To: design team
Subject: kick-off, Roots mechanical booster pump

Builders of vacuum furnaces and coating plant need a booster between their chamber and the backing pump, because the backing pump alone is too slow below a few tens of millibar. We expect to build 400 a year.

**Duty**
- Swept capacity at least 3,300 m³/h.
- Pressure difference up to 80 mbar, in continuous running. The plant's control starts the pump and limits the difference.
- Inlet below 0.01 mbar with a backing pump on the outlet.
- Clean air, nitrogen and argon. No lubricant and no rubbing contact in the gas space.
- Room 5 to 40 °C. The plant trips the pump when the outlet gas reaches 135 °C. Rotors that hot must not seize in a housing still at 5 °C.

**Fits into**
- Inlet and outlet: ASME B16.1 8 inch flat-face flanges, eight 3/4-10 UNC on 298.5 mm.
- The pipes are already in place: both ports on one horizontal line 297 mm above the deck, 416 mm face to face.
- The pump bolts down to a flat steel deck.
- Supply: 400 V, three-phase, 50 Hz, 25 A. Electrical parts to IP54 or better.

**Limits**
- Length along the shafts 1,600 mm, height above the deck 650 mm.
- Mass 400 kg with drive and oil. Installers have one crane hook.

**Service**
- The shaft seal to outside air must be replaceable on site without draining oil or disturbing the rotors' timing.
- Oil levels must be visible at standstill.

Processes, materials and suppliers are open.

# The design

**Fitting the rotors between two fixed flanges**

The pipes settle the layout. Gas enters and leaves on one horizontal line, with 416 mm between the faces. Two rotors side by side in 250 mm bores at 152.4 mm centres span 402 mm. Walls of 12 mm make that 426 mm, which is already too wide, and the gas would have to turn twice. So I stack the rotors, and the gas crosses straight through.

Speed comes next. A four-pole motor at about 1,460 rpm needs 3,300 / (60 × 1,460) = 37.7 litres a turn. My rotor section is about 21,000 mm² in a bore of 49,100 mm². Four pockets a turn therefore sweep 2 × 28,100 mm² = 0.056 litres per millimetre of length. The slow pump needs rotors 670 mm long, and the whole machine would be about 1,700 mm, over the limit. At 2,930 rpm, 334 mm would do. I take 381 mm: 21.4 litres a turn and 3,760 m³/h, which leaves something for leakage back through the gaps.

At 80 mbar the gas takes 8,000 Pa × 1.045 m³/s = 8.4 kW. With an estimated 0.8 kW of friction that is 9.2 kW, so an 11 kW motor drawing 20 A suits the supply. Its torque is 36 N m, with 90 N m at starting.

**Gaps that must survive a hot start**

Nothing may touch, so two timing gears hold the rotors 90° apart and clearance does the sealing. I size the gaps for rotors at 135 °C, the plant's trip, in a housing at 5 °C.

- Ends: the rotor itself grows 381 × 130 × 12e-6 = 0.59 mm. If the shaft out to the locating bearing is as hot, the total is 0.67 mm. A double-row ball bearing fixes each shaft at the gear end, and a cylindrical roller bearing lets it slide at the drive end. The cold gaps are therefore unequal, 0.3 mm and 0.8 mm.
- Tips: 0.4 mm cold. Growth takes 0.19 mm.
- Tip to waist: both rotors grow toward each other, by 152 × 130 × 12e-6 = 0.24 mm. The 0.28 mm that suits the flanks would leave 0.04 mm here, which bearing play uses up, so the profile eases to 0.45 mm.

The rotors are sand cast in ductile iron. Two cores of 84 mm take about 28 kg out of each. Small mouths at the ends are closed by pressed, vented plugs. The profile and bore are cut in one set-up. Each rotor is shrunk on to a 42CrMo4 shaft. The iron round the shaft is only about 6 mm thick at the waist, and the tightest fit stretches it by up to 0.056 / 42. That is at most 227 MPa with a modulus of 170 GPa, too much to ask of grey iron. The two seats are 43 and 42 mm, so the leading one passes freely through the larger bore and each grips over only 57 mm.

The gears have 48 teeth of module 3. A helix of 19.1° brings them to 152.4 mm centres, and a width of 36 mm keeps the teeth overlapping. They are hobbed, nitrided and ground. Backlash is 0.12 mm, well inside the flank gap. A keyway would fix the phase before the lobes could be measured, so cone locking rings hold the gears and the lobes are timed with feelers.

**Castings that carry everything**

At 400 a year, sand-cast grey iron suits the housing, end plates, covers and motor adapter. The housing is cast round one core, relieved, and bored in one set-up. Both end plates come from one pattern, with the feet cast on, so bearing loads go straight to the deck. Each plate carries two bearings and their seals in stepped seats bored together.

A round dowel and a diamond pin 300 mm apart locate each joint. The diamond pin stops rotation but leaves the distance between the holes free. Four M10 screws hold each plate to the housing. Twenty longer ones then clamp cover and plate together, so a cover comes off while the plate and the rotors stay where they are.

**Keeping oil out of the gas**

Gears and bearings need oil and the gas must have none. I could connect the oil sumps to the vacuum, which would unload the seals, but every pump-down would then draw oil mist toward the chamber. I keep the sumps shut. The price is that four PTFE lip seals hold back air at up to 1.25 bar (1.01 × 363 / 293, with oil at 90 °C), rubbing at 7.7 m/s on hardened sleeves. Inboard of each lip is a drained space and then a labyrinth with 0.15 mm of clearance. A ridge on the sleeve throws weeping oil into that space.

Discs on the lower shaft splash the oil. The upper roller bearing is far above the drive-end sump, so a bent sheet trough catches oil dripping from the cover's crown and leads it in.

Where the shaft leaves the pump, a bought face seal sits in its own carrier, flooded by a small oiler. The carrier's 75 mm bore in the cover ends about 21 mm above the oil level, so the carrier can come out with the oil still in.

**Hanging the motor**

A motor on its own feet would need aligning on every deck. Instead, a 215TC flange motor hangs on a cast adapter, whose two pilots are turned in one chucking. It drives the lower rotor, since the upper one would lift 77 kg of motor by another 152 mm. A jaw coupling rated at 325 N m joins the shafts. At the keyseat, taking 26 mm as solid, starting stress is 16 × 90,000 / (π × 26³) = 26 MPa. The drive cover has 15 mm walls and a 30 mm pad because the motor overhangs. I estimate its first rocking mode near 70 Hz against 48.8 turns a second.

**Putting it together**

Rotors are shrunk on, plugged and balanced, then get their sleeves. The gear-end plate goes on the housing, the rotors slide in, and the second plate closes it. Shims at the gear end set the end gaps. Bearings, retainers and nuts follow, then the gears are timed. After that come the covers, the face seal, coupling, adapter, motor and guards. A helium leak test precedes filling with oil.

**Against the brief**

- Capacity: met, 3,760 m³/h swept. Net speed after leakage is to be tested.
- 80 mbar: met for power, 9.2 of 11 kW. Continuous running at that difference is missed, since nothing cools the gas. At a 30 mbar inlet only 0.037 kg/s of air passes, and 8.4 / (0.037 × 1.005) = 226 K; even with a third of the heat lost through the walls, air that enters at 20 °C leaves at about 170 °C, and the 135 °C trip comes first. Before release the housing's outlet needs a water-cooled gas cooler, proved in a long run at 80 mbar on argon, which warms 1.4 times as much as air, and the buyer must be asked for cooling water. The model still lacks this cooler.
- Inlet below 0.01 mbar: to be tested. I aim for 0.001 mbar.
- Gases and no contact: met in layout, since the only parts that rub near the gas are the lip seals, behind the labyrinths.
- No oil in the gas: not shown. Weeping and vapour past the labyrinths have to be measured. A failed lip seal would let air and oil through, and the oil shows only when the lower vent plug is taken out, so seal life and an inspection interval must be settled before release.
- Hot rotors in a cold housing: to be tested. By calculation 0.13 mm is left at the ends at 135 °C, but tolerances and bearing play still come off the gaps, so a hot run must confirm it.
- Room: the gaps allow for 5 °C. Oil and motor temperatures at 40 °C are still to be measured, in the long run with the cooler.
- Ports, height and face to face: met, 297 and 416 mm, and the cooler must fit within the 416. Four feet bolt to the deck.
- Supply and protection: met, 20 A and IP55.
- Length and height: met, 1,411 and 553 mm.
- Mass: open. I estimate 363 kg of the 400 without the gas cooler. Castings 20 kg heavier would leave only 17 kg for the cooler, so its mass must be worked out and the complete pump weighed.
- One hook: met. An M16 eye bolt in the drive-end lifting boss carries 700 kg, and the pump should hang about 2° out of level.
- Seal change: met for the sump's oil and the timing. Oiler, drain pipe, motor, adapter and coupling hub must come off first, and the little oil in the oiler and round the seal is drained; the buyer must be asked whether that is allowed.
- Oil levels: met, one sight glass on each sump.

Two weak spots remain. There is no bypass valve, so the pump depends on the plant's control to limit the pressure difference. The motor's mode is only about 1.4 times running speed, and a soft deck would lower it, so it needs a knock test on a real deck.

design.py (build123d, millimetres) builds the pieces and their assembly, and ends with product, the parts list, where each made piece names the folder of its shop programs. Its other words: bodies: what moves as one, the first standing still; joins: how the copies of a body hold; joints: a tree, each at 0 in the pose drawn; after: joints that move first; flexible: thin and springy; couples: gears, screws, belts and cables; cables: drawn only; order: each copy with the way it comes from, and how far; show: about six seconds of the product at work; stands: false if it is held, hung or bolted down; mounted: what a wall, door or bench holds; along: threaded on before the wire is fixed; yearly: how many are made in a year; spec: the ratings, loads, sizes and flows of such a product; drives: what moves each axis; tools: tool points with their payload; harnesses: wires and cables with their ends, holds and runs, cut to length; fills: oil, gas, sand, potting or vacuum in a vessel, not drawn; tolerances: datums, sizes and fits that matter, by piece. Part 1 of 4:

FILE: design.py
"""Twin-lobe vacuum booster: horizontal flow, lower rotor driven by a flanged motor."""

import math
from functools import cache

from build123d import *


# Main sizes. x runs along the shafts toward the motor; castings are drawn about the height of the ports.
PORT_HEIGHT = 297
CENTRES = 152.4
HALF = CENTRES / 2
LOWER, UPPER = PORT_HEIGHT - HALF, PORT_HEIGHT + HALF
LOBE_ANGLE = 10  # of the lower rotor above level, toward the inlet
DRAFT = 1
CAST_FILLET = 5
EDGE_ROUND = 3
LEAD_IN, LEAD_ANGLE = 1, 30
EDGE_BREAK = 0.3  # on cut edges that a hand meets
PRESS, PLUG_PRESS, BUSH_PRESS = 0.05, 0.07, 0.08  # interference on a diameter
BEARING_FIT = 0.015  # k6
SLIP = 0.05  # clearance on a diameter
DIAGONALS = (4, 45)  # a square of screws: their number, and the angle of the first
PITCH = {4: 0.7, 5: 0.8, 6: 1, 8: 1.25, 10: 1.5, 12: 1.75, 16: 2}
CLEAR = {5: 5.5, 6: 6.6, 8: 9, 10: 11}
COUNTERBORE = {8: 15, 10: 18}
LOCK_WASHER = {6: (6.1, 9.9, 1.6), 8: (8.1, 12.7, 2), 10: (10.2, 16, 2.5)}  # DIN 7980: bore, outside, thickness
PIPE_1_8, PIPE_1_4 = (9.728, 0.907, 8), (13.157, 1.337, 10)  # ISO 7 pipe threads: diameter, pitch, length; without their taper

# Housing
HOUSING_END = 191
BORE_R = 125
BARREL_R = 137
CUSP_Y = 118  # the cusps between the bores are cut back to here
FLANGE_R, FLANGE_T, EAR_Z = 165, 20, 149
FLANGE_PARTING_Y = 167
RIB_X, RIB_R, RIB_ROOT, RIB_TIP = 106, 163, 14, 10
BRACE_X, BRACE_Y, BRACE_SLOPE, BRACE_NOSE = 37, 178, 18, 14
NECK_WALL, NECK_BLEND, PORT_PLATE, COLLAR_Z = 11, 7, 30, 85
WINDOW_L, WINDOW_H, WINDOW_CORNER = 280, 140, 30
# ASME B16.1 8 inch flat-face flange, tapped 3/4-10 UNC
PORT_FACE, PORT_OD, PORT_BORE, PORT_CIRCLE, PORT_HOLES = 208, 343, 203, 298.5, 8
PORT_THREAD, PORT_PITCH, PORT_TAP, PORT_CHAMFER = 19.05, 2.54, 24, 1.5
STUD_BOSS_R, STUD_BOSS_DEPTH = 17, 44  # keeps the tapped holes blind
LIFT_X, LIFT_R, LIFT_TOP, LIFT_TAPER, LIFT_EDGE = 170, 18.5, 256, 2, 1
LIFT_THREAD, LIFT_TAP = 16, 29  # for eye bolts DIN 580 M16, 700 kg, collar 35
GAUGE_ANGLE, GAUGE_Y, GAUGE_SPOT = 138, -168, 14

# Joint of housing, end plate and cover
TIE_THREAD, TIE_R, TIES_PER_END, TIE_Z = 10, 148, 8, 53
PAD_SCREW, PAD_SCREW_SUNK = (150, 134), 11
JACK, JACK_THREAD, JACK_TAP = (130, 137), 10, 20  # jacking screws push covers and end plates off dowels and bearings
DOWEL_Y, DOWEL_D, DOWEL_L, DOWEL_DEPTH = 150, 10, 28, 16
DOWEL_POSITION = 0.05  # the diameter of the zone for each dowel hole
# each joint has a round dowel and a diamond pin, whose lands stand up and down: it stops turning and leaves the holes' distance free
DIAMOND_PLAY, DIAMOND_LAND, DIAMOND_FLANK = 0.04, 2, 30  # takes up 0.1 either way
DIAMOND_PRESS = 0.02  # p6
DIAMOND_COLLAR, DIAMOND_RECESS = (12, 3), (13, 3.2)  # across and deep: the joint shuts the pin's collar in
DIAMOND_SHANK_L = DOWEL_L / 2 - DIAMOND_COLLAR[1]
FIXTURE_RECESS = (14, 4.5)  # sinks the head of a fixture screw under a joint face
OVAL_RING_R, OVAL_CORD = 129.8, 3.5
GROOVE = {2: (2.7, 1.55), 3: (4, 2.3), 3.5: (4.6, 2.7)}  # width and depth for each cord

# End plate; depths count from the face on the housing
PLATE_T, PLATE_R = 76, 137
PLATE_END = HOUSING_END + PLATE_T
PAD_Z, PAD_STOCK, DOWEL_BOSS_H = 118, 3, 22
SIDE_PADS = ((PAD_Z - 1, EAR_Z + 1), (-DOWEL_BOSS_H / 2, DOWEL_BOSS_H / 2), (-EAR_Z - 1, 1 - PAD_Z))  # from and to in z
SUMP_R, PLATE_WALL = 124, 12
BEARING_BOSS_R, RETAINER_EAR_R, WEB_W, WEB_H = 50, 10, 20, 34
SHAFT_HOLE, BUSH_AT, LIP_SEAL_AT = 53, 3, 28
VENT_AT, VENT_BOSS_R, VENT_TOP = 20, 19, 237
VENT_D, OIL_WAY_D, OIL_WAY_DEPTH = 10.5, 10, 38
LEAK_BOSS_R, LEAK_FACE = 13, -218
SOLE_IN, SOLE_OUT, SOLE_T, SOLE_CORNER = 81, 165, 18, 12
LEG_T, LEG_ANGLE, LEG_H = 12, 31, 85
GUSSET_T, GUSSET_ANGLE, GUSSET_H = 15, 27, 118
FOOT_HOLE, FOOT_HOLE_AT, FOOT_HOLE_Y = 14, 45, 132

# Covers; depths count from the face on the end plate
GEAR_FLANGE_T, DRIVE_FLANGE_T = 14, 20
COVER_WALL, TIE_SEAT = 8, 8
DOME_R, DOME_DRAFT, DOME_ROUND = 117, 7.5, 12
GEAR_COVER_DEPTH = 130
# the drive cover and the adapter are stiff enough that the motor's first mode on the bolted-down pump lies near 70 Hz, 1.4 times its speed
DRIVE_COVER_DEPTH, DRIVE_WALL, MOTOR_PAD_T, MOTOR_PAD_TOP, MOTOR_PAD_RAMP = 73, 15, 30, 26, 24
DRIP_RIB_AT, DRIP_RIB_Y, DRIP_RIB_Z = 6, 18, 158
BOSS_FLARE = 20
OIL_BOSS_R, OIL_BOSS_FACE, GEAR_OIL_AT = 14, 204, 53
DRIVE_OIL_AT = 38
SIDE_PLUG_AT, SIDE_PLUG_Z, SIDE_BOSS_R, SIDE_BOSS_FACE = 37, 21, 19, 129
GLASS_Y, GLASS_Z, GLASS_BOSS_R, GLASS_FACE = 61, -141, 24, 132
DIMPLE_Y, DIMPLE_Z, DIMPLE_R, DIMPLE_DEPTH = 80, -86, 10, 2
GLASS_WALL, SIDE_PLUG_DEPTH = 14, 28
DRIVE_GLASS_AT, DRIVE_GLASS_R, DRIVE_GLASS_DEPTH = (36, -113, -135), 15, 42  # clear of the key for the cover screws
CARRIER_THREAD, CARRIER_TAP, ADAPTER_THREAD, ADAPTER_TAP = 6, 12, 10, 20
DRIVE_FACE = PLATE_END + DRIVE_COVER_DEPTH

# Rotors: the pair sweeps 21.4 litres a turn, 3,760 m3/h at 2,930 rpm
# a rotor at 135 C in a housing at 5 C grows 0.59 into the gap at the drive end
TIP_GAP, LOBE_GAP, GEAR_END_GAP, DRIVE_END_GAP = 0.4, 0.28, 0.3, 0.8
ROOT_GAP = 0.45  # between a tip and the mate's waist, where hot rotors close in twice as far as on their flanks
ROTOR_R = BORE_R - TIP_GAP
ROTOR_L = 2 * HOUSING_END - GEAR_END_GAP - DRIVE_END_GAP
ROTOR_AT = GEAR_END_GAP - HOUSING_END
TIP_STRIP_W, TIP_STRIP_H = 6, 1
CORE_D, CORE_AT, CORE_MOUTH, CORE_CORNER, ROTOR_END_WALL = 84, 73, 44, 10, 12
CORE_PLUG_D, CORE_PLUG_T, CORE_PLUG_SUNK, CORE_VENT = 48, 8, 1, 5

# Bearings and chamber seals
JOURNAL, BEARING_OD, BALL_BEARING_W, ROLLER_BEARING_W, BEARING_CORNER = 40, 80, 30.2, 18, 1.1  # 3208 and NU208
BALL_D, BALLS, BALL_ROWS, ROLLER_D, ROLLER_L, ROLLERS = 11, 12, 14, 10, 12, 15
RACE_R, RACE_GAP, RACE_PLAY, CAGE_T = (JOURNAL + BEARING_OD) / 4, 6.6, 0.1, 2
RACE_SHIM = (70, BEARING_OD - 2 * SLIP, 0.3)  # chosen so that the retainer grips the outer ring
BEARING_SEAT = PLATE_T - BALL_BEARING_W - RACE_SHIM[2]
BEARING_AT = HOUSING_END + BEARING_SEAT
BEARING_END = BEARING_AT + BALL_BEARING_W
SLEEVE_OD, SLEEVE_L, SLEEVE_CORD = 50, 45, 2
SLEEVE_RECESS_AT = SLEEVE_L - LEAD_IN - GROOVE[SLEEVE_CORD][0]
THROWERS_AT, THROWER_R = (18, 21), 1
BUSH_OD, BUSH_L, BUSH_GAP, BUSH_GROOVES, BUSH_GROOVE_W, BUSH_GROOVE_DEPTH = 64, 12, 0.15, 3, 2, 2
BUSH_BORE, BUSH_LAND = SLEEVE_OD + 2 * BUSH_GAP, (BUSH_L - BUSH_GROOVES * BUSH_GROOVE_W) / (BUSH_GROOVES + 1)
BUSH_GROOVE_AT = [BUSH_LAND + k * (BUSH_LAND + BUSH_GROOVE_W) for k in range(BUSH_GROOVES)]
LIP_SEAL = (50, 72, 8)
RETAINER_OD, RETAINER_BORE, RETAINER_T, RETAINER_CIRCLE, RETAINER_THREAD, RETAINER_TAP = 118, 72, 8, 100, 8, 18
OIL_HOLE_D, OIL_HOLE_CIRCLE = 10, 91
INNER_SPACER_L, NUT_SPACER_L = 34, 12
INNER_SPACER = (JOURNAL + 2 * SLIP, SLEEVE_OD, INNER_SPACER_L)
NUT_SPACER = (*INNER_SPACER[:2], NUT_SPACER_L)  # brings the nut's locking screws out past the retainer's screw heads
OUTER_SPACER = (RETAINER_BORE, BEARING_OD - 4 * SLIP, BALL_BEARING_W - ROLLER_BEARING_W)
NUT_OD, NUT_FACE, NUT_W, NUT_PITCH, NUT_SLOT, NUT_SLOT_DEPTH, NUT_GRUB = 58, 52, 14, 1.5, 6, 2.5, 6

# Oil trough of the upper roller bearing
TROUGH_T, TROUGH_BEND, TROUGH_L, TROUGH_WING, TROUGH_KEEL = 1.5, 1.5, 46, 35, 45.5
TROUGH_FALL, TROUGH_VEE, TROUGH_EAR_W, SPOUT_L, SPOUT_WING = 10, 30, 18, 7, 2

# Shafts; stations count from the middle of the housing
# the rotor's two seats differ, so that each grips only over its own length on the way in; the collar is the stop
ROTOR_SEAT, COLLAR_SEAT, ROTOR_SEAT_AT, ROTOR_SEAT_END, SHAFT_WAIST = 42, 43, 129, 189, 41
SHAFT_COLLAR_D, SHAFT_COLLAR_W, COLLAR_RECESS, COLLAR_SUNK = 47, 5, 47.5, 4.5
SHAFT_COLLAR_AT = -ROTOR_AT - COLLAR_SUNK
SHAFT_COLLAR_END = SHAFT_COLLAR_AT + SHAFT_COLLAR_W
BORE_STEP = ROTOR_SEAT_AT - ROTOR_AT - LEAD_IN
SLEEVE_AT = (SHAFT_COLLAR_END, ROTOR_AT + ROTOR_L)  # gear end, drive end
GEAR_END_SHIM, DRIVE_END_SHIM = (BEARING_AT - SLEEVE_L - at for at in SLEEVE_AT)
THREAD_RELIEF, THREAD_RELIEF_W, RELIEF_R, SHOULDER_R, JOURNAL_LEAD = 37.7, 3, 1, 0.5, 3
GEAR_THREAD_AT, SLINGER_AT = PLATE_END + NUT_SPACER_L - 1, BEARING_AT + ROLLER_BEARING_W + INNER_SPACER_L
DRIVE_THREAD_AT = SLINGER_AT - 1
GEAR_SEAT, GEAR_AT, DRIVEN_GEAR_END, DRIVE_GEAR_END = 35, 300, 340, 357
SEAL_SEAT, SEAL_AT = 35, 309
HUB_SEAT, HUB_AT, HUB_L = 30, 401, 45
DRIVE_STEPS = [(SEAL_SEAT, HUB_AT, 3 * LEAD_IN), (HUB_SEAT, HUB_AT + HUB_L, LEAD_IN)]  # diameter, end, lead-in
KEY_W, KEY_H, KEY_L, KEY_CHAMFER, KEY_DEPTH, KEYWAY_DEPTH = 8, 7, 36, 0.4, 4, 3.3  # DIN 6885

# Timing gears and slingers
MODULE, TEETH, PRESSURE_ANGLE, BACKLASH, GEAR_W = 3, 48, 20, 0.12, 36
HELIX = math.degrees(math.acos(MODULE * TEETH / CENTRES))
GEAR_LEAD = math.pi * CENTRES / math.tan(math.radians(HELIX))
GEAR_SEAT_CORNER, RIM_BEVEL, GEAR_FACE_R = 0.8, 2, 71
PULLER_CIRCLE, PULLER_HOLES, PULLER_THREAD, PULLER_TAP = 100, 2, 8, 14
LOCK_OD, LOCK_L, LOCK_SCREW, LOCK_SCREWS = 60, 20, 6, 12
SLINGER_D, SLINGER_T, SLINGER_NOTCHES, SLINGER_NOTCH_D, SLINGER_CORNER = 176, 3, 8, 16, 2
WASHER_D, WASHER_T, SLINGER_PIN_AT, SLINGER_PIN_D, SLINGER_PIN_L = 40, 6, 12, 4, 16
SLINGER_THREAD, SLINGER_TAP, SLINGER_PLAY, WASHER_BORE, PIN_CLEAR = 10, 20, 0.2, 10.5, 4.5
SPRING_PIN = {3: (0.6, 0.6, 0.4), 4: (0.8, 0.75, 0.5)}  # ISO 8752: wall, taper, slot

# Drive-shaft seal
MATING_RING_OD, MATING_RING_L, SEAL_CORD, SHAFT_RING_AT = 54, 13, 2, 9
DRIVE_PIN_AT, DRIVE_SLOT_W, DRIVE_SLOT_L, HOOK_GROOVE_AT, HOOK_GROOVE = 3, 3.4, 5.5, 7, 2
FACE_SEAL_OD, FACE_SEAL_L, CARBON_OD, CARBON_BORE, CARBON_L, CARBON_NOSE = 62, 22, 46, 39, 7, 4
CUP_PLAY, CUP_WALL, CUP_BACK, CUP_RING, CUP_RING_AT = 0.2, 3, 7, 58, 18
HOLDER_WALL, BELLOWS_FOLDS, BELLOWS_WELD = 1.5, 4, 1.5
SEAL_PIN_AT, SEAL_PIN_D, SEAL_PIN_L, SEAL_PIN_OUT, SEAL_PIN_CLEAR = 26, 3, 10, 3, 4
CIRCLIP_BORE, CIRCLIP_GROOVE, CIRCLIP_SLOT, CIRCLIP_T = 65, 68, 2.65, 2.5  # DIN 472
CIRCLIP_BACK, CIRCLIP_WAIST, CIRCLIP_LUG, CIRCLIP_GAP, CIRCLIP_EYE = 5.8, 3.5, 7.6, 8, 3
CUP_LEAD_AT, CUP_LEAD_L = 2, 4  # the cone behind the circlip's groove that leads the cup's O-ring into its seat
CARRIER_SPIGOT, CARRIER_SPIGOT_L, CARRIER_OD, CARRIER_T, CARRIER_CIRCLE = 75, 21, 112, 9, 98
CARRIER_HUB, CARRIER_HUB_L, CARRIER_BORE, CARRIER_RING, CARRIER_CORD = 68, 48, 44, 80, 3
OUTER_SEAL = (35, 52, 7)
PILOT_PLAY = 0.13  # H8/e8, of the carrier's rim in the motor adapter
FACE_SEAL_FLOOR, OUTER_SEAL_FLOOR = SEAL_AT + MATING_RING_L + FACE_SEAL_L - DRIVE_FACE, CARRIER_HUB_L - OUTER_SEAL[2] - LEAD_IN
CUP_FRONT = FACE_SEAL_FLOOR - FACE_SEAL_L + CARBON_NOSE

# Oiler: it floods the room between face seal and lip seal
OILER_AT, OILER_PIPE_L, OILER_PIPE_BORE, OILER_PIPE_CLEAR = 30, 80, 8.9, 16
OILER_AF, OILER_NUT, OILER_D, OILER_PLATE, OILER_POST, OILER_PORT = 19, 14, 48, 5, 12, 5
OILER_CAP_D, OILER_CAP_H, OILER_VENT = 20, 8, 1.5
OILER_GLASS = (38, 44, 50)
DRAIN_PIPE_L, DRAIN_CAP_AF, DRAIN_CAP_L = 100, 17, 16
PIPE_SOCKET = PIPE_1_4[2] + 2 * PIPE_1_4[1]

# Motor adapter, guards and coupling
ADAPTER_R, ADAPTER_WALL, ADAPTER_FLANGE_AT = 72, 15, 529
ADAPTER_FOOT_D, ADAPTER_FOOT_T, ADAPTER_CIRCLE, ADAPTER_SCREWS = 190, 20, 169, 8
ADAPTER_WINDOW_L, ADAPTER_WINDOW_H, ADAPTER_WINDOW_CORNER = 84, 50, 15
GUARD_AT, GUARD_L, GUARD_T, GUARD_ANGLE, GUARD_CORNER = 462, 126, 1.5, 62, 5
GUARD_SCREW_ANGLE, GUARD_THREAD, GUARD_HOLE = 54, 5, 6.6
HUB_D, HUB_GAP, JAW_GAP, JAWS, SPIDER_EYE, JAW_BORE, SET_SCREW, SET_SCREW_L = 80, 24, 3, 4, 38, 54, 8, 16  # size 38

# Motor, NEMA 215TC; lengths count from its mounting face
MOTOR_AT = 549
C_FACE_OD, C_PILOT, C_PILOT_H, C_CIRCLE, C_THREAD, C_PITCH, C_CLEAR = 228.6, 215.9, 6.35, 184.15, 12.7, 1.954, 14.5
C_RECESS, C_TAP, C_BOLT_L, C_COUNTERBORE, C_BOLT_SUNK = 6, 19, 28.6, 20, 10
LOCK_WASHER[C_THREAD] = (12.9, 18.7, 3.2)  # ASME B18.21.1 high collar
MOTOR_SHAFT, MOTOR_KEY, MOTOR_KEY_L, MOTOR_KEY_TOP = 34.925, 7.94, 60, 21
MOTOR_SHAFT_L = MOTOR_AT - HUB_AT - HUB_L - HUB_GAP
SHIELD_NECK, SHIELD_AT, SHIELD_R, FRAME_AT, FRAME_END, REAR_SHIELD_END = 24, 38, 120, 50, 350, 372
FRAME_R, FIN_R, FINS, FIN_ROOT, FIN_TIP, FIN_NOSE = 115, 133, 52, 6.5, 4, 12
LUGS, LUG_AT, LUG_L, LUG_R, LUG_CIRCLE, LUG_BOLT_HEAD = 4, 43, 33, 10, 238, (13, 5.3)
GREASE_AT, GREASE_TOP, GREASE_AF = 12, 124, 11
SPINE_W, EYE_BOSS_AT, EYE_BOSS_R, EYE_BOSS_FACE, EYE_HOLE = 28, 243, 20, 140, 12
BOX_PAD_W = 62
MOTOR_FOOT_AT, MOTOR_FOOT_L, MOTOR_FOOT_Y, MOTOR_FOOT_Z, MOTOR_FOOT_T, MOTOR_FOOT_W = 86, 236, 133.35, 132, 17, 55
MOTOR_RIB_AT, MOTOR_RIB_T, MOTOR_RIB_ROOT = 3, 8, 14
MOTOR_FOOT_HOLES, MOTOR_FOOT_HOLE = (177.8, 215.9), 10.4
NAMEPLATE_AT, NAMEPLATE_L, NAMEPLATE_ANGLES = 172, 102, (24, 58)
COWL_AT, COWL_END, COWL_R, COWL_END_R, COWL_ROUND, COWL_T = 336, 451, 136, 130, 32, 1.5
COWL_SCREWS, COWL_SCREW_AT, COWL_SCREW_ANGLE, COWL_SCREW_HEAD = 4, 360, 7, 8
COWL_PAD_ARC = 12
GRILLE_R, GRILLE_PITCH, GRILLE_SLOT = 92, 12, 7
STATOR_AT, STATOR_L, STATOR_BORE, WINDING_L, WINDING_R, AIR_GAP, MOTOR_JOURNAL = 110, 180, 116, 45, 96, 0.6, 40
FAN_AT, FAN_W, FAN_R, FAN_T, FAN_HUB_R, FAN_BLADES = 380, 42, 95, 3, 26, 7
BOX_AT, BOX_L, BOX_W, BOX_FLOOR, BOX_TOP, BOX_WALL, BOX_CORNER = 224, 104, 90, 135, 218, 3, 6
BOX_SPLIT_Z, BOX_SPLIT_ANGLE, BOX_RIM, BOX_EAR = 184, 20, 3, (58, 49)
LID_LEAN, LID_CROWN_R, LID_CROWN_Y, LID_THREAD = 4, 220, 20, 5
STUD_D, STUD_PITCH, STUD_ROWS, BOARD_TOP, STUD_L, EARTH_AT = 5, 20, (-28, -10), 148, 14, (37, -10)
RING_TERMINAL_T, EARTH_STUD_IN, EARTH_TAP, EARTH_WASHER = 1, 8, 9.5, (5.1, 9.2, 1.2)
GLAND_Z, GLAND_WALL, GLAND_D, GLAND_AF, GLAND_H, CABLE_D = 164, 8, 25, 29, 27, 11.4

# Plugs, DIN 910 and DIN 908: thread, pitch, length, collar, collar height, across flats, head height, thickness and outside of the ring
LARGE_PLUG = (24, 1.5, 14, 29, 4, 22, 9, 2, 29)
OIL_PLUG = (16, 1.5, 12, 21, 3, 17, 6, 1.5, 20)
LEAK_PLUG = (12, 1.5, 12, 17, 3, 6, 0, 1.5, 16)
SIGHT_GLASS = (33, 2, 12, 40, 2, 41, 8, 2, 39)
WINDOW_D, WINDOW_T, WINDOW_SEAT, WINDOW_LEDGE = 28, 4, 5, 1.5
SMALL_GLASS, SMALL_WINDOW_D = (20, 1.5, 12, 25, 2, 22, 7, 1.5, 24), 16
LOW_HEAD = 6  # DIN 7984 M10

BASE = (Align.CENTER, Align.CENTER, Align.MIN)
HANG = (Align.CENTER, Align.CENTER, Align.MAX)


def tan(angle):
    return math.tan(math.radians(angle))


def polar(radius, angle):
    return radius * math.cos(math.radians(angle)), radius * math.sin(math.radians(angle))


def circle_of(diameter, count, start):
    return [polar(diameter / 2, start + 360 * k / count) for k in range(count)]


def facing(point, way):
    """A place whose z axis points out of a face."""
    return Location(Plane(origin=point, z_dir=way))


def along(x, z, way=1, turn=0, y=0):
    """A place whose z axis lies along the shafts, turned from +y toward +z."""
    return Location(Plane(origin=(x, y, z), x_dir=(0, *polar(1, turn)), z_dir=(way, 0, 0)))


TIES = [(y, s * (HALF + z)) for s in (1, -1) for y, z in circle_of(2 * TIE_R, 2 * TIES_PER_END, 90 / TIES_PER_END)[:TIES_PER_END]]
TIES += [(a * TIE_R, b * TIE_Z) for a in (1, -1) for b in (1, -1)]
GUSSET_TIES = [(y, z) for y, z in TIES if z < -HALF and SOLE_IN < abs(y) < SOLE_IN + LEG_T]
PAD_SCREWS = [(a * PAD_SCREW[0], b * PAD_SCREW[1]) for a in (1, -1) for b in (1, -1)]
PLATE_JACKS, COVER_JACKS = ([(side * JACK[0], side * diagonal * JACK[1]) for side in (1, -1)] for diagonal in (1, -1))
RETAINER_SCREWS = circle_of(RETAINER_CIRCLE, *DIAGONALS)
ADAPTER_HOLES, C_HOLES = circle_of(ADAPTER_CIRCLE, ADAPTER_SCREWS, 180 / ADAPTER_SCREWS), circle_of(C_CIRCLE, *DIAGONALS)
GAUGE_WAY = Vector(polar(1, GAUGE_ANGLE)[0], 0, polar(1, GAUGE_ANGLE)[1])
GAUGE_TAPS = [facing(Vector(0, y, 0) + GAUGE_WAY * (PORT_OD / 2 - 0.5), GAUGE_WAY) for y in (GAUGE_Y, -GAUGE_Y)]
GUARD_WAYS = [Vector(0, a * polar(1, GUARD_SCREW_ANGLE)[0], b * polar(1, GUARD_SCREW_ANGLE)[1]) for a in (-1, 1) for b in (1, -1)]
BOX_SPLIT = Plane(origin=(BOX_AT, 0, BOX_SPLIT_Z), x_dir=(1, 0, 0), z_dir=(0, *polar(1, 90 + BOX_SPLIT_ANGLE)))
BOX_EARS = [(-BOX_EAR[0], BOX_EAR[1]), (BOX_EAR[0], -BOX_EAR[1])]
STUDS = [(BOX_AT + k * STUD_PITCH, y) for y in STUD_ROWS for k in (-1, 0, 1)]
EARTH_STUD = (BOX_AT + EARTH_AT[0], EARTH_AT[1])


def outline(*corners):
    """A sketch through corners (u, v) or (u, v, radius)."""
    points = [c[:2] for c in corners]
    if sum(a[0] * b[1] - a[1] * b[0] for a, b in zip(points, points[1:] + points[:1])) < 0:
        points.reverse()
    with BuildSketch() as sketch:
        Polygon(*points, align=None)
        for u, v, radius in (c for c in corners if len(c) == 3):
            fillet(sketch.vertices().sort_by_distance((u, v, 0))[0], radius)
    return sketch.sketch


def turned(*corners):
    """A solid about z from corners (r, z)."""
    with BuildPart() as solid:
        revolve(Plane.XZ * outline(*corners), Axis.Z)
    return solid.part


def oval(section):
    """A section (x, r) carried round both shafts: two half turns and two straights."""
    with BuildPart() as solid:
        for turn in (0, 180):
            start = Rot(turn, 0, 0) * Pos(0, 0, HALF) * section
            up = Vector(0, *polar(1, 90 + turn))
            revolve(start, Axis(up * HALF, (1, 0, 0)), 180)
            extrude(start, CENTRES, dir=-up)
    return solid.part


@cache
def drilled(d, depth, point=118):
    return turned((0, 0), (d / 2, 0), (d / 2, -depth), (0, -depth - d / 2 / tan(point / 2)))


@cache
def tapped(d, depth, pitch=None):
    """A blind tapped hole under z = 0, drilled three pitches deeper."""
    pitch = pitch or PITCH[d]
    core, floor = round(d - pitch, 1) / 2, depth + 3 * pitch
    return turned((0, 0), (d / 2, 0), (d / 2, -depth), (core, -depth), (core, -floor), (0, -floor - 0.6 * core))


def flange_outline(parting_y=FLANGE_R, draft=0):
    """The oval flange with its four ears."""
    ear = parting_y - EAR_Z * tan(draft)
    with BuildSketch() as sketch:
        SlotCenterToCenter(CENTRES, 2 * FLANGE_R, rotation=90)
        add(outline((parting_y, 0), (ear, EAR_Z, EDGE_ROUND + 1), (-ear, EAR_Z, EDGE_ROUND + 1), (-parting_y, 0), (-ear, -EAR_Z, EDGE_ROUND + 1), (ear, -EAR_Z, EDGE_ROUND + 1)))
        fillet([v for v in sketch.vertices() if abs(abs(v.Y) - EAR_Z) < 0.01 and abs(v.X) < PAD_SCREW[0]], CAST_FILLET)
    return sketch.sketch


def boss_outline(at, radius, start=0):
    """A round boss at u = at, run back to the parting so that it draws."""
    flare = (at - start) * tan(2 * DRAFT)
    with BuildSketch() as sketch:
        with BuildLine():
            Polyline((at, radius), (start, radius + flare), (start, -radius - flare), (at, -radius))
            TangentArc((at, -radius), (at, radius), tangent=(at - start, flare))
        make_face()
    return sketch.sketch


def at_x(edges, x):
    return [e for e in edges if all(abs((e @ t).X - x) < 0.01 for t in (0, 0.3, 0.6, 1))]


def mouth(d, z, way=1):
    """The two corners of the lead-in at the mouth of a seat that opens toward way."""
    return [(d / 2, z - way * LEAD_IN), (d / 2 + LEAD_IN * tan(LEAD_ANGLE), z)][::way]


def ring_groove(bore, cord):
    """The face groove for an O-ring, under z = 0."""
    (width, depth), middle = GROOVE[cord], (bore + cord) / 2
    return turned((middle - width / 2, 0), (middle + width / 2, 0), (middle + width / 2, -depth), (middle - width / 2, -depth))


def oval_groove(x, way):
    width, depth = GROOVE[OVAL_CORD]
    inner, outer = OVAL_RING_R - width / 2, OVAL_RING_R + width / 2
    return oval(outline((x, inner), (x + way * depth, inner), (x + way * depth, outer), (x, outer)))


# Castings


@cache
def housing_body():
    """The outside of the housing, parted on the level of the ports."""
    neck_r, flange_in = PORT_OD / 2, HOUSING_END - FLANGE_T
    flange_top = flange_in + LIFT_TOP * tan(DRAFT)
    with BuildPart() as brace:  # the inner ribs run over the barrel from neck to neck
        tangent = Vector(0, HALF) + Vector(polar(RIB_R, 90 - BRACE_SLOPE))
        nose = tangent.Y - (BRACE_Y - tangent.X) * tan(BRACE_SLOPE)
        with BuildSketch(Plane.YZ) as side:
            with BuildLine():
                ThreePointArc(tangent, (0, HALF + RIB_R), (-tangent.X, tangent.Y))
                Polyline((-tangent.X, tangent.Y), (-BRACE_Y, nose), (-BRACE_Y - CAST_FILLET, EAR_Z), (BRACE_Y + CAST_FILLET, EAR_Z), (BRACE_Y, nose), tangent)
            make_face()
            fillet([v for v in side.vertices() if abs(v.Y - nose) < 0.01], BRACE_NOSE)
        extrude(amount=RIB_ROOT, both=True)
        top, root = HALF + RIB_R + 1, RIB_ROOT / 2 + 1
        extrude(Plane.XZ * outline((-root, EAR_Z), (root, EAR_Z), (RIB_TIP / 2, top), (-RIB_TIP / 2, top)), PORT_FACE, both=True, mode=Mode.INTERSECT)
        fillet([e for e in brace.edges() if (e @ 0.5).Z > EAR_Z + 1], EDGE_ROUND + 1)
    with BuildPart() as flange:  # a collar joins it to each neck
        beyond, collar_in, collar_root = HOUSING_END + FLANGE_T, RIB_X + RIB_ROOT, flange_in + COLLAR_Z * tan(DRAFT)
        with BuildSketch(Plane.XZ):
            add(outline((collar_in, 0), (collar_in, COLLAR_Z), (collar_root, COLLAR_Z, CAST_FILLET + 1), (flange_top, LIFT_TOP), (beyond, LIFT_TOP), (beyond, 0)))
            mirror(about=Plane.XZ)
        extrude(amount=PORT_FACE, both=True)
        extrude(Plane.YZ * flange_outline(FLANGE_PARTING_Y, DRAFT), 2 * HOUSING_END, mode=Mode.INTERSECT)
        inner_faces = [f for f in flange.faces() if abs(f.normal_at().Y) < 0.001 and collar_in + 1 < f.bounding_box().max.X < flange_top]
        fillet([e for f in inner_faces for e in f.edges() if not (e.geom_type == GeomType.LINE and abs((e % 0).Y) > 0.99 and abs((e @ 0.5).Y) < 1)], EDGE_ROUND)
        # lifting boss
        low = HALF + BORE_R
        with Locations((LIFT_X, 0, 0)):
            add(turned((0, low), (LIFT_R + (LIFT_TOP - low) * tan(LIFT_TAPER), low, CAST_FILLET), (LIFT_R, LIFT_TOP, LIFT_EDGE), (0, LIFT_TOP)))
        fillet(flange.edges(Select.NEW), CAST_FILLET + 1)
    with BuildPart() as body:
        with BuildSketch(Plane.YZ):
            SlotCenterToCenter(CENTRES, 2 * BARREL_R, rotation=90)
        extrude(amount=HOUSING_END + 1, both=True)
        Cylinder(neck_r, 2 * PORT_FACE, rotation=(90, 0, 0))
        fillet(body.edges(Select.NEW), NECK_BLEND)
        chamfer([e for e in body.edges().filter_by(GeomType.CIRCLE) if abs((e @ 0).Y) > PORT_FACE - 0.01], PORT_CHAMFER)
        # ribs and end flanges
        root, tip = RIB_ROOT / 2 + 1, RIB_TIP / 2
        with Locations((RIB_X, 0, 0), (-RIB_X, 0, 0)):
            add(oval(outline((-root, BORE_R), (-tip, RIB_R, EDGE_ROUND + 1), (tip, RIB_R, EDGE_ROUND + 1), (root, BORE_R))))
        fillet(body.edges(Select.NEW), CAST_FILLET - 1)
        with Locations(*[Location((x, 0, 0), (turn, 0, 0)) for x in (BRACE_X, -BRACE_X) for turn in (0, 180)]):
            add(brace.part)
        fillet(body.edges(Select.NEW), CAST_FILLET - 1)
        with PolarLocations(0, 2):
            add(flange.part)
        fillet(body.edges(Select.NEW), CAST_FILLET - 1)
        Box(2 * HOUSING_END, 3 * PORT_FACE, 3 * LIFT_TOP, mode=Mode.INTERSECT)
    return body.part


@cache
def housing_plenums():
    """The cored rooms between the ports and the bores."""
    room_r, room_y = PORT_OD / 2 - NECK_WALL, PORT_FACE - PORT_PLATE
    with BuildPart() as boss:  # runs out to the neck's wall
        with BuildSketch(Plane.XZ.offset(PORT_FACE)):
            SlotCenterPoint((PORT_OD / 2, 0), (PORT_CIRCLE / 2, 0), 2 * STUD_BOSS_R)
        extrude(amount=-STUD_BOSS_DEPTH)
        fillet(boss.edges().group_by(Axis.Y)[-1], EDGE_ROUND)
    with BuildPart() as rooms:
        revolve(outline((0, -room_y), (room_r, -room_y, CAST_FILLET), (room_r, 0), (0, 0)), Axis.Y)
        with BuildSketch(Plane.YZ):
            SlotCenterToCenter(CENTRES, 2 * BARREL_R, rotation=90)
        extrude(amount=HOUSING_END, both=True, mode=Mode.SUBTRACT)
        fillet(rooms.edges(Select.NEW), CAST_FILLET)
        with Locations(*[Rot(0, 360 * (k + 0.5) / PORT_HOLES, 0) for k in range(PORT_HOLES)]):
            add(boss.part, mode=Mode.SUBTRACT)
        fillet(rooms.edges(Select.NEW), EDGE_ROUND)
        mirror(about=Plane.XZ)
        with BuildSketch(Plane.XZ):
            RectangleRounded(WINDOW_L, WINDOW_H, WINDOW_CORNER)
        extrude(amount=BARREL_R + NECK_WALL, both=True)
    return rooms.part


def port_holes():
    return [facing((x, side * PORT_FACE, z), (0, side, 0)) for side in (-1, 1) for x, z in circle_of(PORT_CIRCLE, PORT_HOLES, 180 / PORT_HOLES)]


@cache
def make_housing():
    with BuildPart() as housing:
        add(housing_body())
        end_faces = housing.faces().filter_by(Axis.X).sort_by(Axis.X)
        chamfer([edge for face in (end_faces[0], end_faces[-1]) for edge in face.outer_wire().edges()], EDGE_BREAK)
        add(housing_plenums(), mode=Mode.SUBTRACT)
        # rotor bores
        with BuildSketch(Plane.YZ):
            with Locations((0, HALF), (0, -HALF)):
                Circle(BORE_R)
            Rectangle(2 * CUSP_Y, CENTRES)
        extrude(amount=HOUSING_END, both=True, mode=Mode.SUBTRACT)
        # inlet and outlet
        with Locations(*[facing((0, side * PORT_FACE, 0), (0, side, 0)) for side in (-1, 1)]):
            Cylinder(PORT_BORE / 2, PORT_PLATE + 1, align=HANG, mode=Mode.SUBTRACT)
            Cone(PORT_BORE / 2, PORT_BORE / 2 + EDGE_BREAK, EDGE_BREAK, align=HANG, mode=Mode.SUBTRACT)
        with Locations(*port_holes()):
            add(tapped(PORT_THREAD, PORT_TAP, PORT_PITCH), mode=Mode.SUBTRACT)
        # end faces
        for end in (-1, 1):
            add(oval_groove(end * HOUSING_END, -end), mode=Mode.SUBTRACT)
            with Locations(*[along(end * HOUSING_END, z, end, y=y) for y, z in TIES + PAD_SCREWS if abs(z) > COLLAR_Z]):
                Cylinder(TIE_THREAD / 2, FLANGE_T, align=HANG, mode=Mode.SUBTRACT)
            with Locations(*[along(end * HOUSING_END, z, end, y=y) for y, z in TIES if abs(z) < COLLAR_Z]):
                add(tapped(TIE_THREAD, FLANGE_T), mode=Mode.SUBTRACT)
            with Locations(*[along(end * HOUSING_END, 0, end, y=y) for y in (DOWEL_Y, -DOWEL_Y)]):
                Cylinder(DOWEL_D / 2, DOWEL_DEPTH, align=HANG, mode=Mode.SUBTRACT)
            with Locations(along(end * HOUSING_END, 0, end, y=end * DOWEL_Y)):
                Cylinder(DIAMOND_RECESS[0] / 2, DIAMOND_RECESS[1], align=HANG, mode=Mode.SUBTRACT)
        # two eye bolts lift the bare pump; with the motor on it hangs from the drive end's alone, 2 degrees out of level
        with Locations((LIFT_X, 0, LIFT_TOP), (-LIFT_X, 0, LIFT_TOP)):
            add(tapped(LIFT_THREAD, LIFT_TAP), mode=Mode.SUBTRACT)
        # Rp1/8 taps: at the inlet for the plant's pressure switch, at the outlet for its thermostat
        with Locations(*GAUGE_TAPS):
            Cylinder(GAUGE_SPOT / 2, 2, align=BASE, mode=Mode.SUBTRACT)
            Cylinder(PIPE_1_8[0] / 2, NECK_WALL + 1, align=HANG, mode=Mode.SUBTRACT)
    return housing.part


@cache
def end_plate_casting():
    """The end plate with its feet, drawn along x from the face on the housing."""
    floor, top = -PORT_HEIGHT - PAD_STOCK, SOLE_T - PORT_HEIGHT
    lean, wide = LEG_H * tan(LEG_ANGLE), FLANGE_R + PAD_STOCK
    with BuildPart() as plate:
        with BuildSketch(Plane.YZ) as rim:
            for low, high in SIDE_PADS:
                add(outline((0, low), (wide, low), (wide, high), (0, high)))
            add(outline((SOLE_IN, floor), (SOLE_OUT, floor), (SOLE_OUT, top, EDGE_ROUND), (SOLE_IN + LEG_T, top, CAST_FILLET), (SOLE_IN + LEG_T - lean, top + LEG_H), (SOLE_IN - lean, top + LEG_H), (SOLE_IN, top, CAST_FILLET)))
            mirror(about=Plane.YZ)
            SlotCenterToCenter(CENTRES, 2 * PLATE_R, rotation=90)
            on_rim = [v for v in rim.vertices() if abs(math.hypot(v.X, max(abs(v.Y) - HALF, 0)) - PLATE_R) < 0.01 and abs(abs(v.Y) - HALF) > 1 and abs(v.X) > 1]
            fillet(on_rim, CAST_FILLET)
        extrude(amount=PLATE_T, taper=DRAFT)
        # gussets of the feet
        inset = SOLE_OUT - CAST_FILLET
        for side in (1, -1):
            corners = (SOLE_IN + LEG_T / 2, top - 2), (inset, top - 2), (inset - GUSSET_H * tan(GUSSET_ANGLE), top + GUSSET_H), (SOLE_IN + LEG_T / 2 - lean, top + LEG_H)
            extrude(Plane.YZ * outline(*[(side * y, z) for y, z in corners]), GUSSET_T, taper=DRAFT)
            fillet(at_x(plate.edges(Select.NEW), GUSSET_T), EDGE_ROUND)
            # the free corner of the sole is round
            with BuildSketch(Plane.XY.offset(floor)):
                with Locations((PLATE_T - SOLE_CORNER, side * (SOLE_OUT - SOLE_CORNER))):
                    Rectangle(2 * SOLE_CORNER, 2 * SOLE_CORNER, align=(Align.MIN, Align.MIN if side > 0 else Align.MAX))
                    Circle(SOLE_CORNER, mode=Mode.SUBTRACT)
            extrude(amount=2 * SOLE_T, mode=Mode.SUBTRACT)
        # bosses of the seal vents
        for face, radius in ((VENT_TOP, VENT_BOSS_R), (LEAK_FACE, LEAK_BOSS_R)):
            extrude(Plane.XY.offset(face) * boss_outline(VENT_AT, radius), abs(face) - HALF, dir=(0, 0, -face))
            fillet([e for e in plate.edges(Select.NEW) if (e @ 0.5).X > 0.01], EDGE_ROUND)
        add(end_plate_sump(), mode=Mode.SUBTRACT)
    return plate.part


def end_plate_sump():
    """The oil room round the bearing bosses."""
    deep = PLATE_T - PLATE_WALL
    flare = deep * tan(2 * DRAFT)
    with BuildPart() as sump:
        add(oval(outline((PLATE_WALL, 0), (PLATE_WALL, SUMP_R - flare), (PLATE_T, SUMP_R), (PLATE_T, 0))))
        with BuildSketch(Plane.YZ.offset(PLATE_WALL)) as bosses:
            with Locations((0, HALF), (0, -HALF)):
                Circle(BEARING_BOSS_R + flare)
                with PolarLocations(RETAINER_CIRCLE / 2, *DIAGONALS):
                    Circle(RETAINER_EAR_R + flare)
            fillet([v for v in bosses.vertices() if abs(math.hypot(v.X, abs(v.Y) - HALF) - BEARING_BOSS_R - flare) < 0.01 and abs(abs(v.Y) - HALF) > 1], CAST_FILLET + 1)
        extrude(amount=deep, taper=2 * DRAFT, mode=Mode.SUBTRACT)
        fillet(at_x(sump.edges(), PLATE_WALL), CAST_FILLET - 1)
        # the web that carries the vent drillings
        web = outline((0, WEB_W / 2 + 1), (WEB_H, WEB_W / 2, CAST_FILLET), (WEB_H, -WEB_W / 2, CAST_FILLET), (0, -WEB_W / 2 - 1))
        extrude(web, HALF + PLATE_R, both=True, mode=Mode.SUBTRACT)
        fillet(sump.edges(Select.NEW), EDGE_ROUND)
    return sump.part


@cache
def make_end_plate():
    with BuildPart() as plate:
        add(end_plate_casting())
        # soles and side pads
        with Locations((0, 0, -PORT_HEIGHT)):
            Box(4 * PLATE_T, 2 * FLANGE_R, 2 * PORT_HEIGHT, align=BASE, mode=Mode.INTERSECT)
        with Locations(*[(FOOT_HOLE_AT, y, -PORT_HEIGHT) for y in (FOOT_HOLE_Y, -FOOT_HOLE_Y)]):
            Cylinder(FOOT_HOLE / 2, SOLE_T, align=BASE, mode=Mode.SUBTRACT)
        # seats of labyrinth, lip seal and bearing
        with Locations(along(0, HALF), along(0, -HALF)):
            add(turned((0, 0), (SHAFT_HOLE / 2, 0), (SHAFT_HOLE / 2, BUSH_AT), (BUSH_OD / 2, BUSH_AT), *mouth(BUSH_OD, LIP_SEAL_AT),
                       (LIP_SEAL[1] / 2, LIP_SEAL_AT), *mouth(LIP_SEAL[1], BEARING_SEAT), (BEARING_OD / 2, BEARING_SEAT), *mouth(BEARING_OD, PLATE_T), (0, PLATE_T)), mode=Mode.SUBTRACT)
        # oil is led in over each bearing; it wets the lip seal and leaves through the bearing
        with Locations(*[along(PLATE_T, level + BEARING_OD / 2) for level in (HALF, -HALF)]):
            Cylinder(OIL_WAY_D / 2, OIL_WAY_DEPTH, align=HANG, mode=Mode.SUBTRACT)
        with Locations(*[along(PLATE_T, level + z, y=y) for level in (HALF, -HALF) for y, z in RETAINER_SCREWS]):
            add(tapped(RETAINER_THREAD, RETAINER_TAP), mode=Mode.SUBTRACT)
        # screws and dowels
        with Locations(*[along(PLATE_T, z, y=y) for y, z in PAD_SCREWS]):
            CounterBoreHole(CLEAR[TIE_THREAD] / 2, COUNTERBORE[TIE_THREAD] / 2, PAD_SCREW_SUNK, PLATE_T)
        with Locations(*[along(0, z, -1, y=y) for y, z in PAD_SCREWS]):
            add(drilled(*FIXTURE_RECESS), mode=Mode.SUBTRACT)
        with Locations(*[along(0, z, y=y) for y, z in GUSSET_TIES]):
            Cylinder(CLEAR[TIE_THREAD] / 2, GUSSET_T, align=BASE, mode=Mode.SUBTRACT)
        with Locations(*[along(0, 0, y=y) for y in (DOWEL_Y, -DOWEL_Y)]):
            Cylinder(DOWEL_D / 2, PLATE_T, align=BASE, mode=Mode.SUBTRACT)
        with Locations(along(PLATE_T, 0, y=DOWEL_Y)):
            Cylinder(DIAMOND_RECESS[0] / 2, DIAMOND_RECESS[1], align=HANG, mode=Mode.SUBTRACT)
        with Locations(*[along(PLATE_T, z, y=y) for y, z in PLATE_JACKS]):
            CounterBoreHole(JACK_THREAD / 2, CLEAR[JACK_THREAD] / 2, PLATE_T - JACK_TAP, PLATE_T)
        # one drilling runs from the purge plug through the rooms behind both labyrinths, and drains them to the leak plug
        for face, plug in ((VENT_TOP, LARGE_PLUG), (LEAK_FACE, LEAK_PLUG)):
            with Locations(facing((VENT_AT, 0, face), (0, 0, face))):
                add(tapped(plug[0], plug[2] + 1, plug[1]), mode=Mode.SUBTRACT)
        with Locations((VENT_AT, 0, LEAK_FACE)):
            Cylinder(VENT_D / 2, VENT_TOP - LEAK_FACE, align=BASE, mode=Mode.SUBTRACT)
    return plate.part


def dome(depth, wall=0):
    """The oval dome of a cover, or the room inside it."""
    radius = lambda x: DOME_R - wall - (x - GEAR_FLANGE_T) * tan(DOME_DRAFT)
    return oval(outline((0, 0), (0, radius(0)), (depth - wall, radius(depth - wall), max(DOME_ROUND - wall, CAST_FILLET)), (depth - wall, 0)))


def cover_boss(middle, way, radius, stock, flare=BOSS_FLARE):
    """A boss that widens from its face down into the dome and runs back to the flange. Stock on its face has draft."""
    rise = DOME_R / 2
    foot = Plane(origin=Vector(0, *middle[1:]) - Vector(way) * rise, x_dir=(1, 0, 0), z_dir=way)
    with BuildPart() as boss:
        extrude(foot * boss_outline(middle[0], radius + rise * tan(flare), -rise), rise + 2 * stock, dir=way, taper=flare)
        split(bisect_by=Plane.YZ)
        if stock:
            split(bisect_by=Plane(origin=Vector(middle) + Vector(way) * stock, z_dir=Vector(way) + (tan(2 * DRAFT), 0, 0)), keep=Keep.BOTTOM)
    return boss.part


def cover_casting(depth, flange_t, oil_at, bosses, stock):
    """A solid cover: dome, bosses and flange."""
    with BuildPart() as cover:
        add(dome(depth))
        for boss in [cover_boss((oil_at, 0, way * OIL_BOSS_FACE), (0, 0, way), OIL_BOSS_R, stock) for way in (1, -1)] + bosses:
            add(boss)
            fillet([e for e in cover.edges(Select.NEW) if (e @ 0.5).X > 0.01], CAST_FILLET - 1)
        with BuildPart() as flange:
            extrude(Plane.YZ * flange_outline(), flange_t, taper=DRAFT)
            fillet(at_x(flange.edges(), flange_t), EDGE_ROUND)
        face = cover.faces().filter_by(Axis.X).sort_by(Axis.X)[1]
        fillet(face.inner_wires()[0].edges(), EDGE_ROUND)
    return cover.part


def cover_cuts(flange_t, oil_at):
    """What is machined alike in both covers: groove, screw, dowel and jacking holes, filler and drain."""
    with BuildPart() as cuts:
        add(oval_groove(0, 1))
        with Locations(*[along(TIE_SEAT, z, y=y) for y, z in TIES]):
            Cylinder(CLEAR[TIE_THREAD] / 2, TIE_SEAT, align=HANG)
            Cylinder(COUNTERBORE[TIE_THREAD] / 2, flange_t - TIE_SEAT + LOW_HEAD, align=BASE)
        with Locations(*[along(0, 0, -1, y=y) for y in (DOWEL_Y, -DOWEL_Y)]):
            Cylinder(DOWEL_D / 2, flange_t, align=HANG)
        with Locations(*[along(0, z, -1, y=y) for y, z in COVER_JACKS]):
            Cylinder(JACK_THREAD / 2, flange_t, align=HANG)
            add(drilled(*FIXTURE_RECESS))
        # the filler lies over the cover's centre of mass, and takes an eye bolt when the cover comes off
        with Locations(*[facing((oil_at, 0, way * OIL_BOSS_FACE), (0, 0, way)) for way in (1, -1)]):
            Cylinder(OIL_PLUG[0] / 2, OIL_PLUG[2] + COVER_WALL, align=HANG)
    return cuts.part


def cover_room(inside, depth, oil_at):
    """The inside of a cover, with the gutters that lead to filler and drain."""
    with BuildPart() as room:
        add(inside)
        with BuildPart() as gutter:
            reach = OIL_BOSS_FACE - OIL_PLUG[2]
            extrude(boss_outline(oil_at, OIL_PLUG[0] / 2 + 0.5), reach + 2, both=True)
            extrude(Plane.XZ * outline((0, reach + 1), (depth, reach + 1 - depth * tan(2 * DRAFT)), (depth, depth * tan(2 * DRAFT) - reach - 1), (0, -reach - 1)), OIL_BOSS_R, both=True, mode=Mode.INTERSECT)
            fillet([e for e in gutter.edges() if (e @ 0.5).X > 0.01 and abs((e @ 0.5).Z) > HALF], EDGE_ROUND)
    return room.part


@cache
def gear_cover_casting(stock=0):
    side_boss = cover_boss((SIDE_PLUG_AT, SIDE_BOSS_FACE, SIDE_PLUG_Z), (0, 1, 0), SIDE_BOSS_R, stock)
    glass, flare = along(0, GLASS_Z, y=GLASS_Y, turn=135), GEAR_COVER_DEPTH * tan(DRAFT)
    glass_boss = glass * turned((0, 0), (GLASS_BOSS_R + flare, 0), (GLASS_BOSS_R, GLASS_FACE + COVER_WALL), (0, GLASS_FACE + COVER_WALL))
    pocket_r, pocket_l = SIGHT_GLASS[0] / 2 + 1, GLASS_FACE - GLASS_WALL
    with BuildPart() as cover:
        add(cover_casting(GEAR_COVER_DEPTH, GEAR_FLANGE_T, GEAR_OIL_AT, [side_boss, glass_boss], stock))
        split(bisect_by=Plane.YZ.offset(GLASS_FACE), keep=Keep.BOTTOM)
        with Locations(along(GEAR_COVER_DEPTH, DIMPLE_Z, y=DIMPLE_Y)):
            Cone(DIMPLE_R - DIMPLE_DEPTH, DIMPLE_R, DIMPLE_DEPTH, align=HANG, mode=Mode.SUBTRACT)
        add(cover_room(dome(GEAR_COVER_DEPTH, COVER_WALL), GEAR_COVER_DEPTH, GEAR_OIL_AT), mode=Mode.SUBTRACT)
        add(glass * turned((0, 0), (pocket_r + flare, 0), (pocket_r, pocket_l, EDGE_ROUND), (0, pocket_l)), mode=Mode.SUBTRACT)
    return cover.part


@cache
def make_gear_cover():
    with BuildPart() as cover:
        add(gear_cover_casting())
        add(cover_cuts(GEAR_FLANGE_T, GEAR_OIL_AT), mode=Mode.SUBTRACT)
        with Locations(facing((SIDE_PLUG_AT, SIDE_BOSS_FACE, SIDE_PLUG_Z), (0, 1, 0))):
            Cylinder(LARGE_PLUG[0] / 2, SIDE_PLUG_DEPTH, align=HANG, mode=Mode.SUBTRACT)
        with Locations(along(GLASS_FACE, GLASS_Z, y=GLASS_Y)):
            Cylinder(SIGHT_GLASS[0] / 2, GLASS_WALL + 1, align=HANG, mode=Mode.SUBTRACT)
    return cover.part

@cache
def drive_cover_casting(stock=0):
    glass_boss = cover_boss(DRIVE_GLASS_AT, (0, -1, 0), DRIVE_GLASS_R, stock, 3 * DRAFT)
    pad, roof, crown = DRIVE_COVER_DEPTH - MOTOR_PAD_T, DRIVE_COVER_DEPTH - DRIVE_WALL, HALF + DOME_R
    with BuildPart() as room:
        add(dome(DRIVE_COVER_DEPTH, DRIVE_WALL))
        # the pad that carries seal and motor spans from wall to wall
        extrude(Plane.XZ * outline((pad, -crown), (pad, MOTOR_PAD_TOP, 4 * CAST_FILLET), (DRIVE_COVER_DEPTH, MOTOR_PAD_TOP + 2 * MOTOR_PAD_RAMP), (DRIVE_COVER_DEPTH, -crown)), DOME_R, both=True, mode=Mode.SUBTRACT)
        fillet(room.edges(Select.NEW), EDGE_ROUND)
        # ribs beside the filler's gutter stop the oil that the slinger drives over the crown, and drip it into the trough
        extrude(Plane.YZ.offset(roof) * outline((-DRIP_RIB_Y, DRIP_RIB_Z, CAST_FILLET), (DRIP_RIB_Y, DRIP_RIB_Z, CAST_FILLET), (DRIP_RIB_Y, crown), (-DRIP_RIB_Y, crown)), DRIP_RIB_AT - roof, taper=1.5 * DRAFT, mode=Mode.SUBTRACT)
        fillet(room.edges(Select.NEW), EDGE_ROUND)
    with BuildPart() as cover:
        add(cover_casting(DRIVE_COVER_DEPTH, DRIVE_FLANGE_T, DRIVE_OIL_AT, [glass_boss], stock))
        add(cover_room(room.part, DRIVE_COVER_DEPTH, DRIVE_OIL_AT), mode=Mode.SUBTRACT)
    return cover.part


@cache
def make_drive_cover():
    with BuildPart() as cover:
        add(drive_cover_casting())
        add(cover_cuts(DRIVE_FLANGE_T, DRIVE_OIL_AT), mode=Mode.SUBTRACT)
        with Locations(facing(DRIVE_GLASS_AT, (0, -1, 0))):
            Cylinder(SMALL_GLASS[0] / 2, DRIVE_GLASS_DEPTH, align=HANG, mode=Mode.SUBTRACT)
            add(drilled(SMALL_GLASS[0] - SMALL_GLASS[1], DRIVE_GLASS_DEPTH + 2 * SMALL_GLASS[1], 140), mode=Mode.SUBTRACT)
        with Locations(along(DRIVE_COVER_DEPTH, -HALF)):
            add(turned((0, -MOTOR_PAD_T), (CARRIER_SPIGOT / 2, -MOTOR_PAD_T), *mouth(CARRIER_SPIGOT, 0), (0, 0)), mode=Mode.SUBTRACT)
            with PolarLocations(CARRIER_CIRCLE / 2, *DIAGONALS):
                add(tapped(CARRIER_THREAD, CARRIER_TAP), mode=Mode.SUBTRACT)
            with Locations(*ADAPTER_HOLES):
                add(tapped(ADAPTER_THREAD, ADAPTER_TAP), mode=Mode.SUBTRACT)
    return cover.part


def adapter_windows():
    """The cast openings through which the coupling is reached."""
    with BuildPart() as windows:
        with BuildSketch(Plane.XZ.offset(ADAPTER_R + 1)):
            with Locations((GUARD_AT - DRIVE_FACE, 0)):
                RectangleRounded(ADAPTER_WINDOW_L, ADAPTER_WINDOW_H, ADAPTER_WINDOW_CORNER)
        extrude(amount=-ADAPTER_R / 2, taper=2 * DRAFT)
        mirror(about=Plane.XZ)
    return windows.part


@cache
def make_motor_adapter():
    flange, seat, inner = ADAPTER_FLANGE_AT - DRIVE_FACE, MOTOR_AT - DRIVE_FACE, ADAPTER_R - ADAPTER_WALL
    middle = Vector(GUARD_AT - DRIVE_FACE, 0, 0)
    with BuildPart() as adapter:
        # pilots on the seal carrier and takes the NEMA C-face pilot
        with Locations(along(0, 0, turn=90)):
            add(turned((ADAPTER_FOOT_D / 2, 0), (ADAPTER_FOOT_D / 2, ADAPTER_FOOT_T, LEAD_IN), (ADAPTER_R, ADAPTER_FOOT_T, EDGE_ROUND), (ADAPTER_R, flange, EDGE_ROUND), (C_FACE_OD / 2, flange, EDGE_ROUND),
                       (C_FACE_OD / 2, seat + C_RECESS), *mouth(C_PILOT, seat + C_RECESS)[::-1], (C_PILOT / 2, seat), (inner, seat),
                       (inner, ADAPTER_FOOT_T + inner - CARRIER_OD / 2), (CARRIER_OD / 2, ADAPTER_FOOT_T), *mouth(CARRIER_OD, 0, -1)[::-1]))
        add(adapter_windows(), mode=Mode.SUBTRACT)
        with Locations(along(0, 0)):
            with Locations(*ADAPTER_HOLES):
                Cylinder(CLEAR[ADAPTER_THREAD] / 2, ADAPTER_FOOT_T, align=BASE, mode=Mode.SUBTRACT)
        with Locations(along(flange, 0)):
            with PolarLocations(C_CIRCLE / 2, *DIAGONALS):
                Cylinder(C_CLEAR / 2, seat - flange, align=BASE, mode=Mode.SUBTRACT)
                Cylinder(C_COUNTERBORE / 2, C_BOLT_SUNK, align=BASE, mode=Mode.SUBTRACT)
        # the seal's feed and drain pipes pass here; leaked oil runs off round the lower one
        with Locations((OILER_AT, 0, 0)):
            Hole(OILER_PIPE_CLEAR / 2)
        with Locations(*[facing(middle + way * ADAPTER_R, way) for way in GUARD_WAYS]):
            Cylinder(GUARD_THREAD / 2, 2 * ADAPTER_WALL + 2, mode=Mode.SUBTRACT)
    return adapter.part
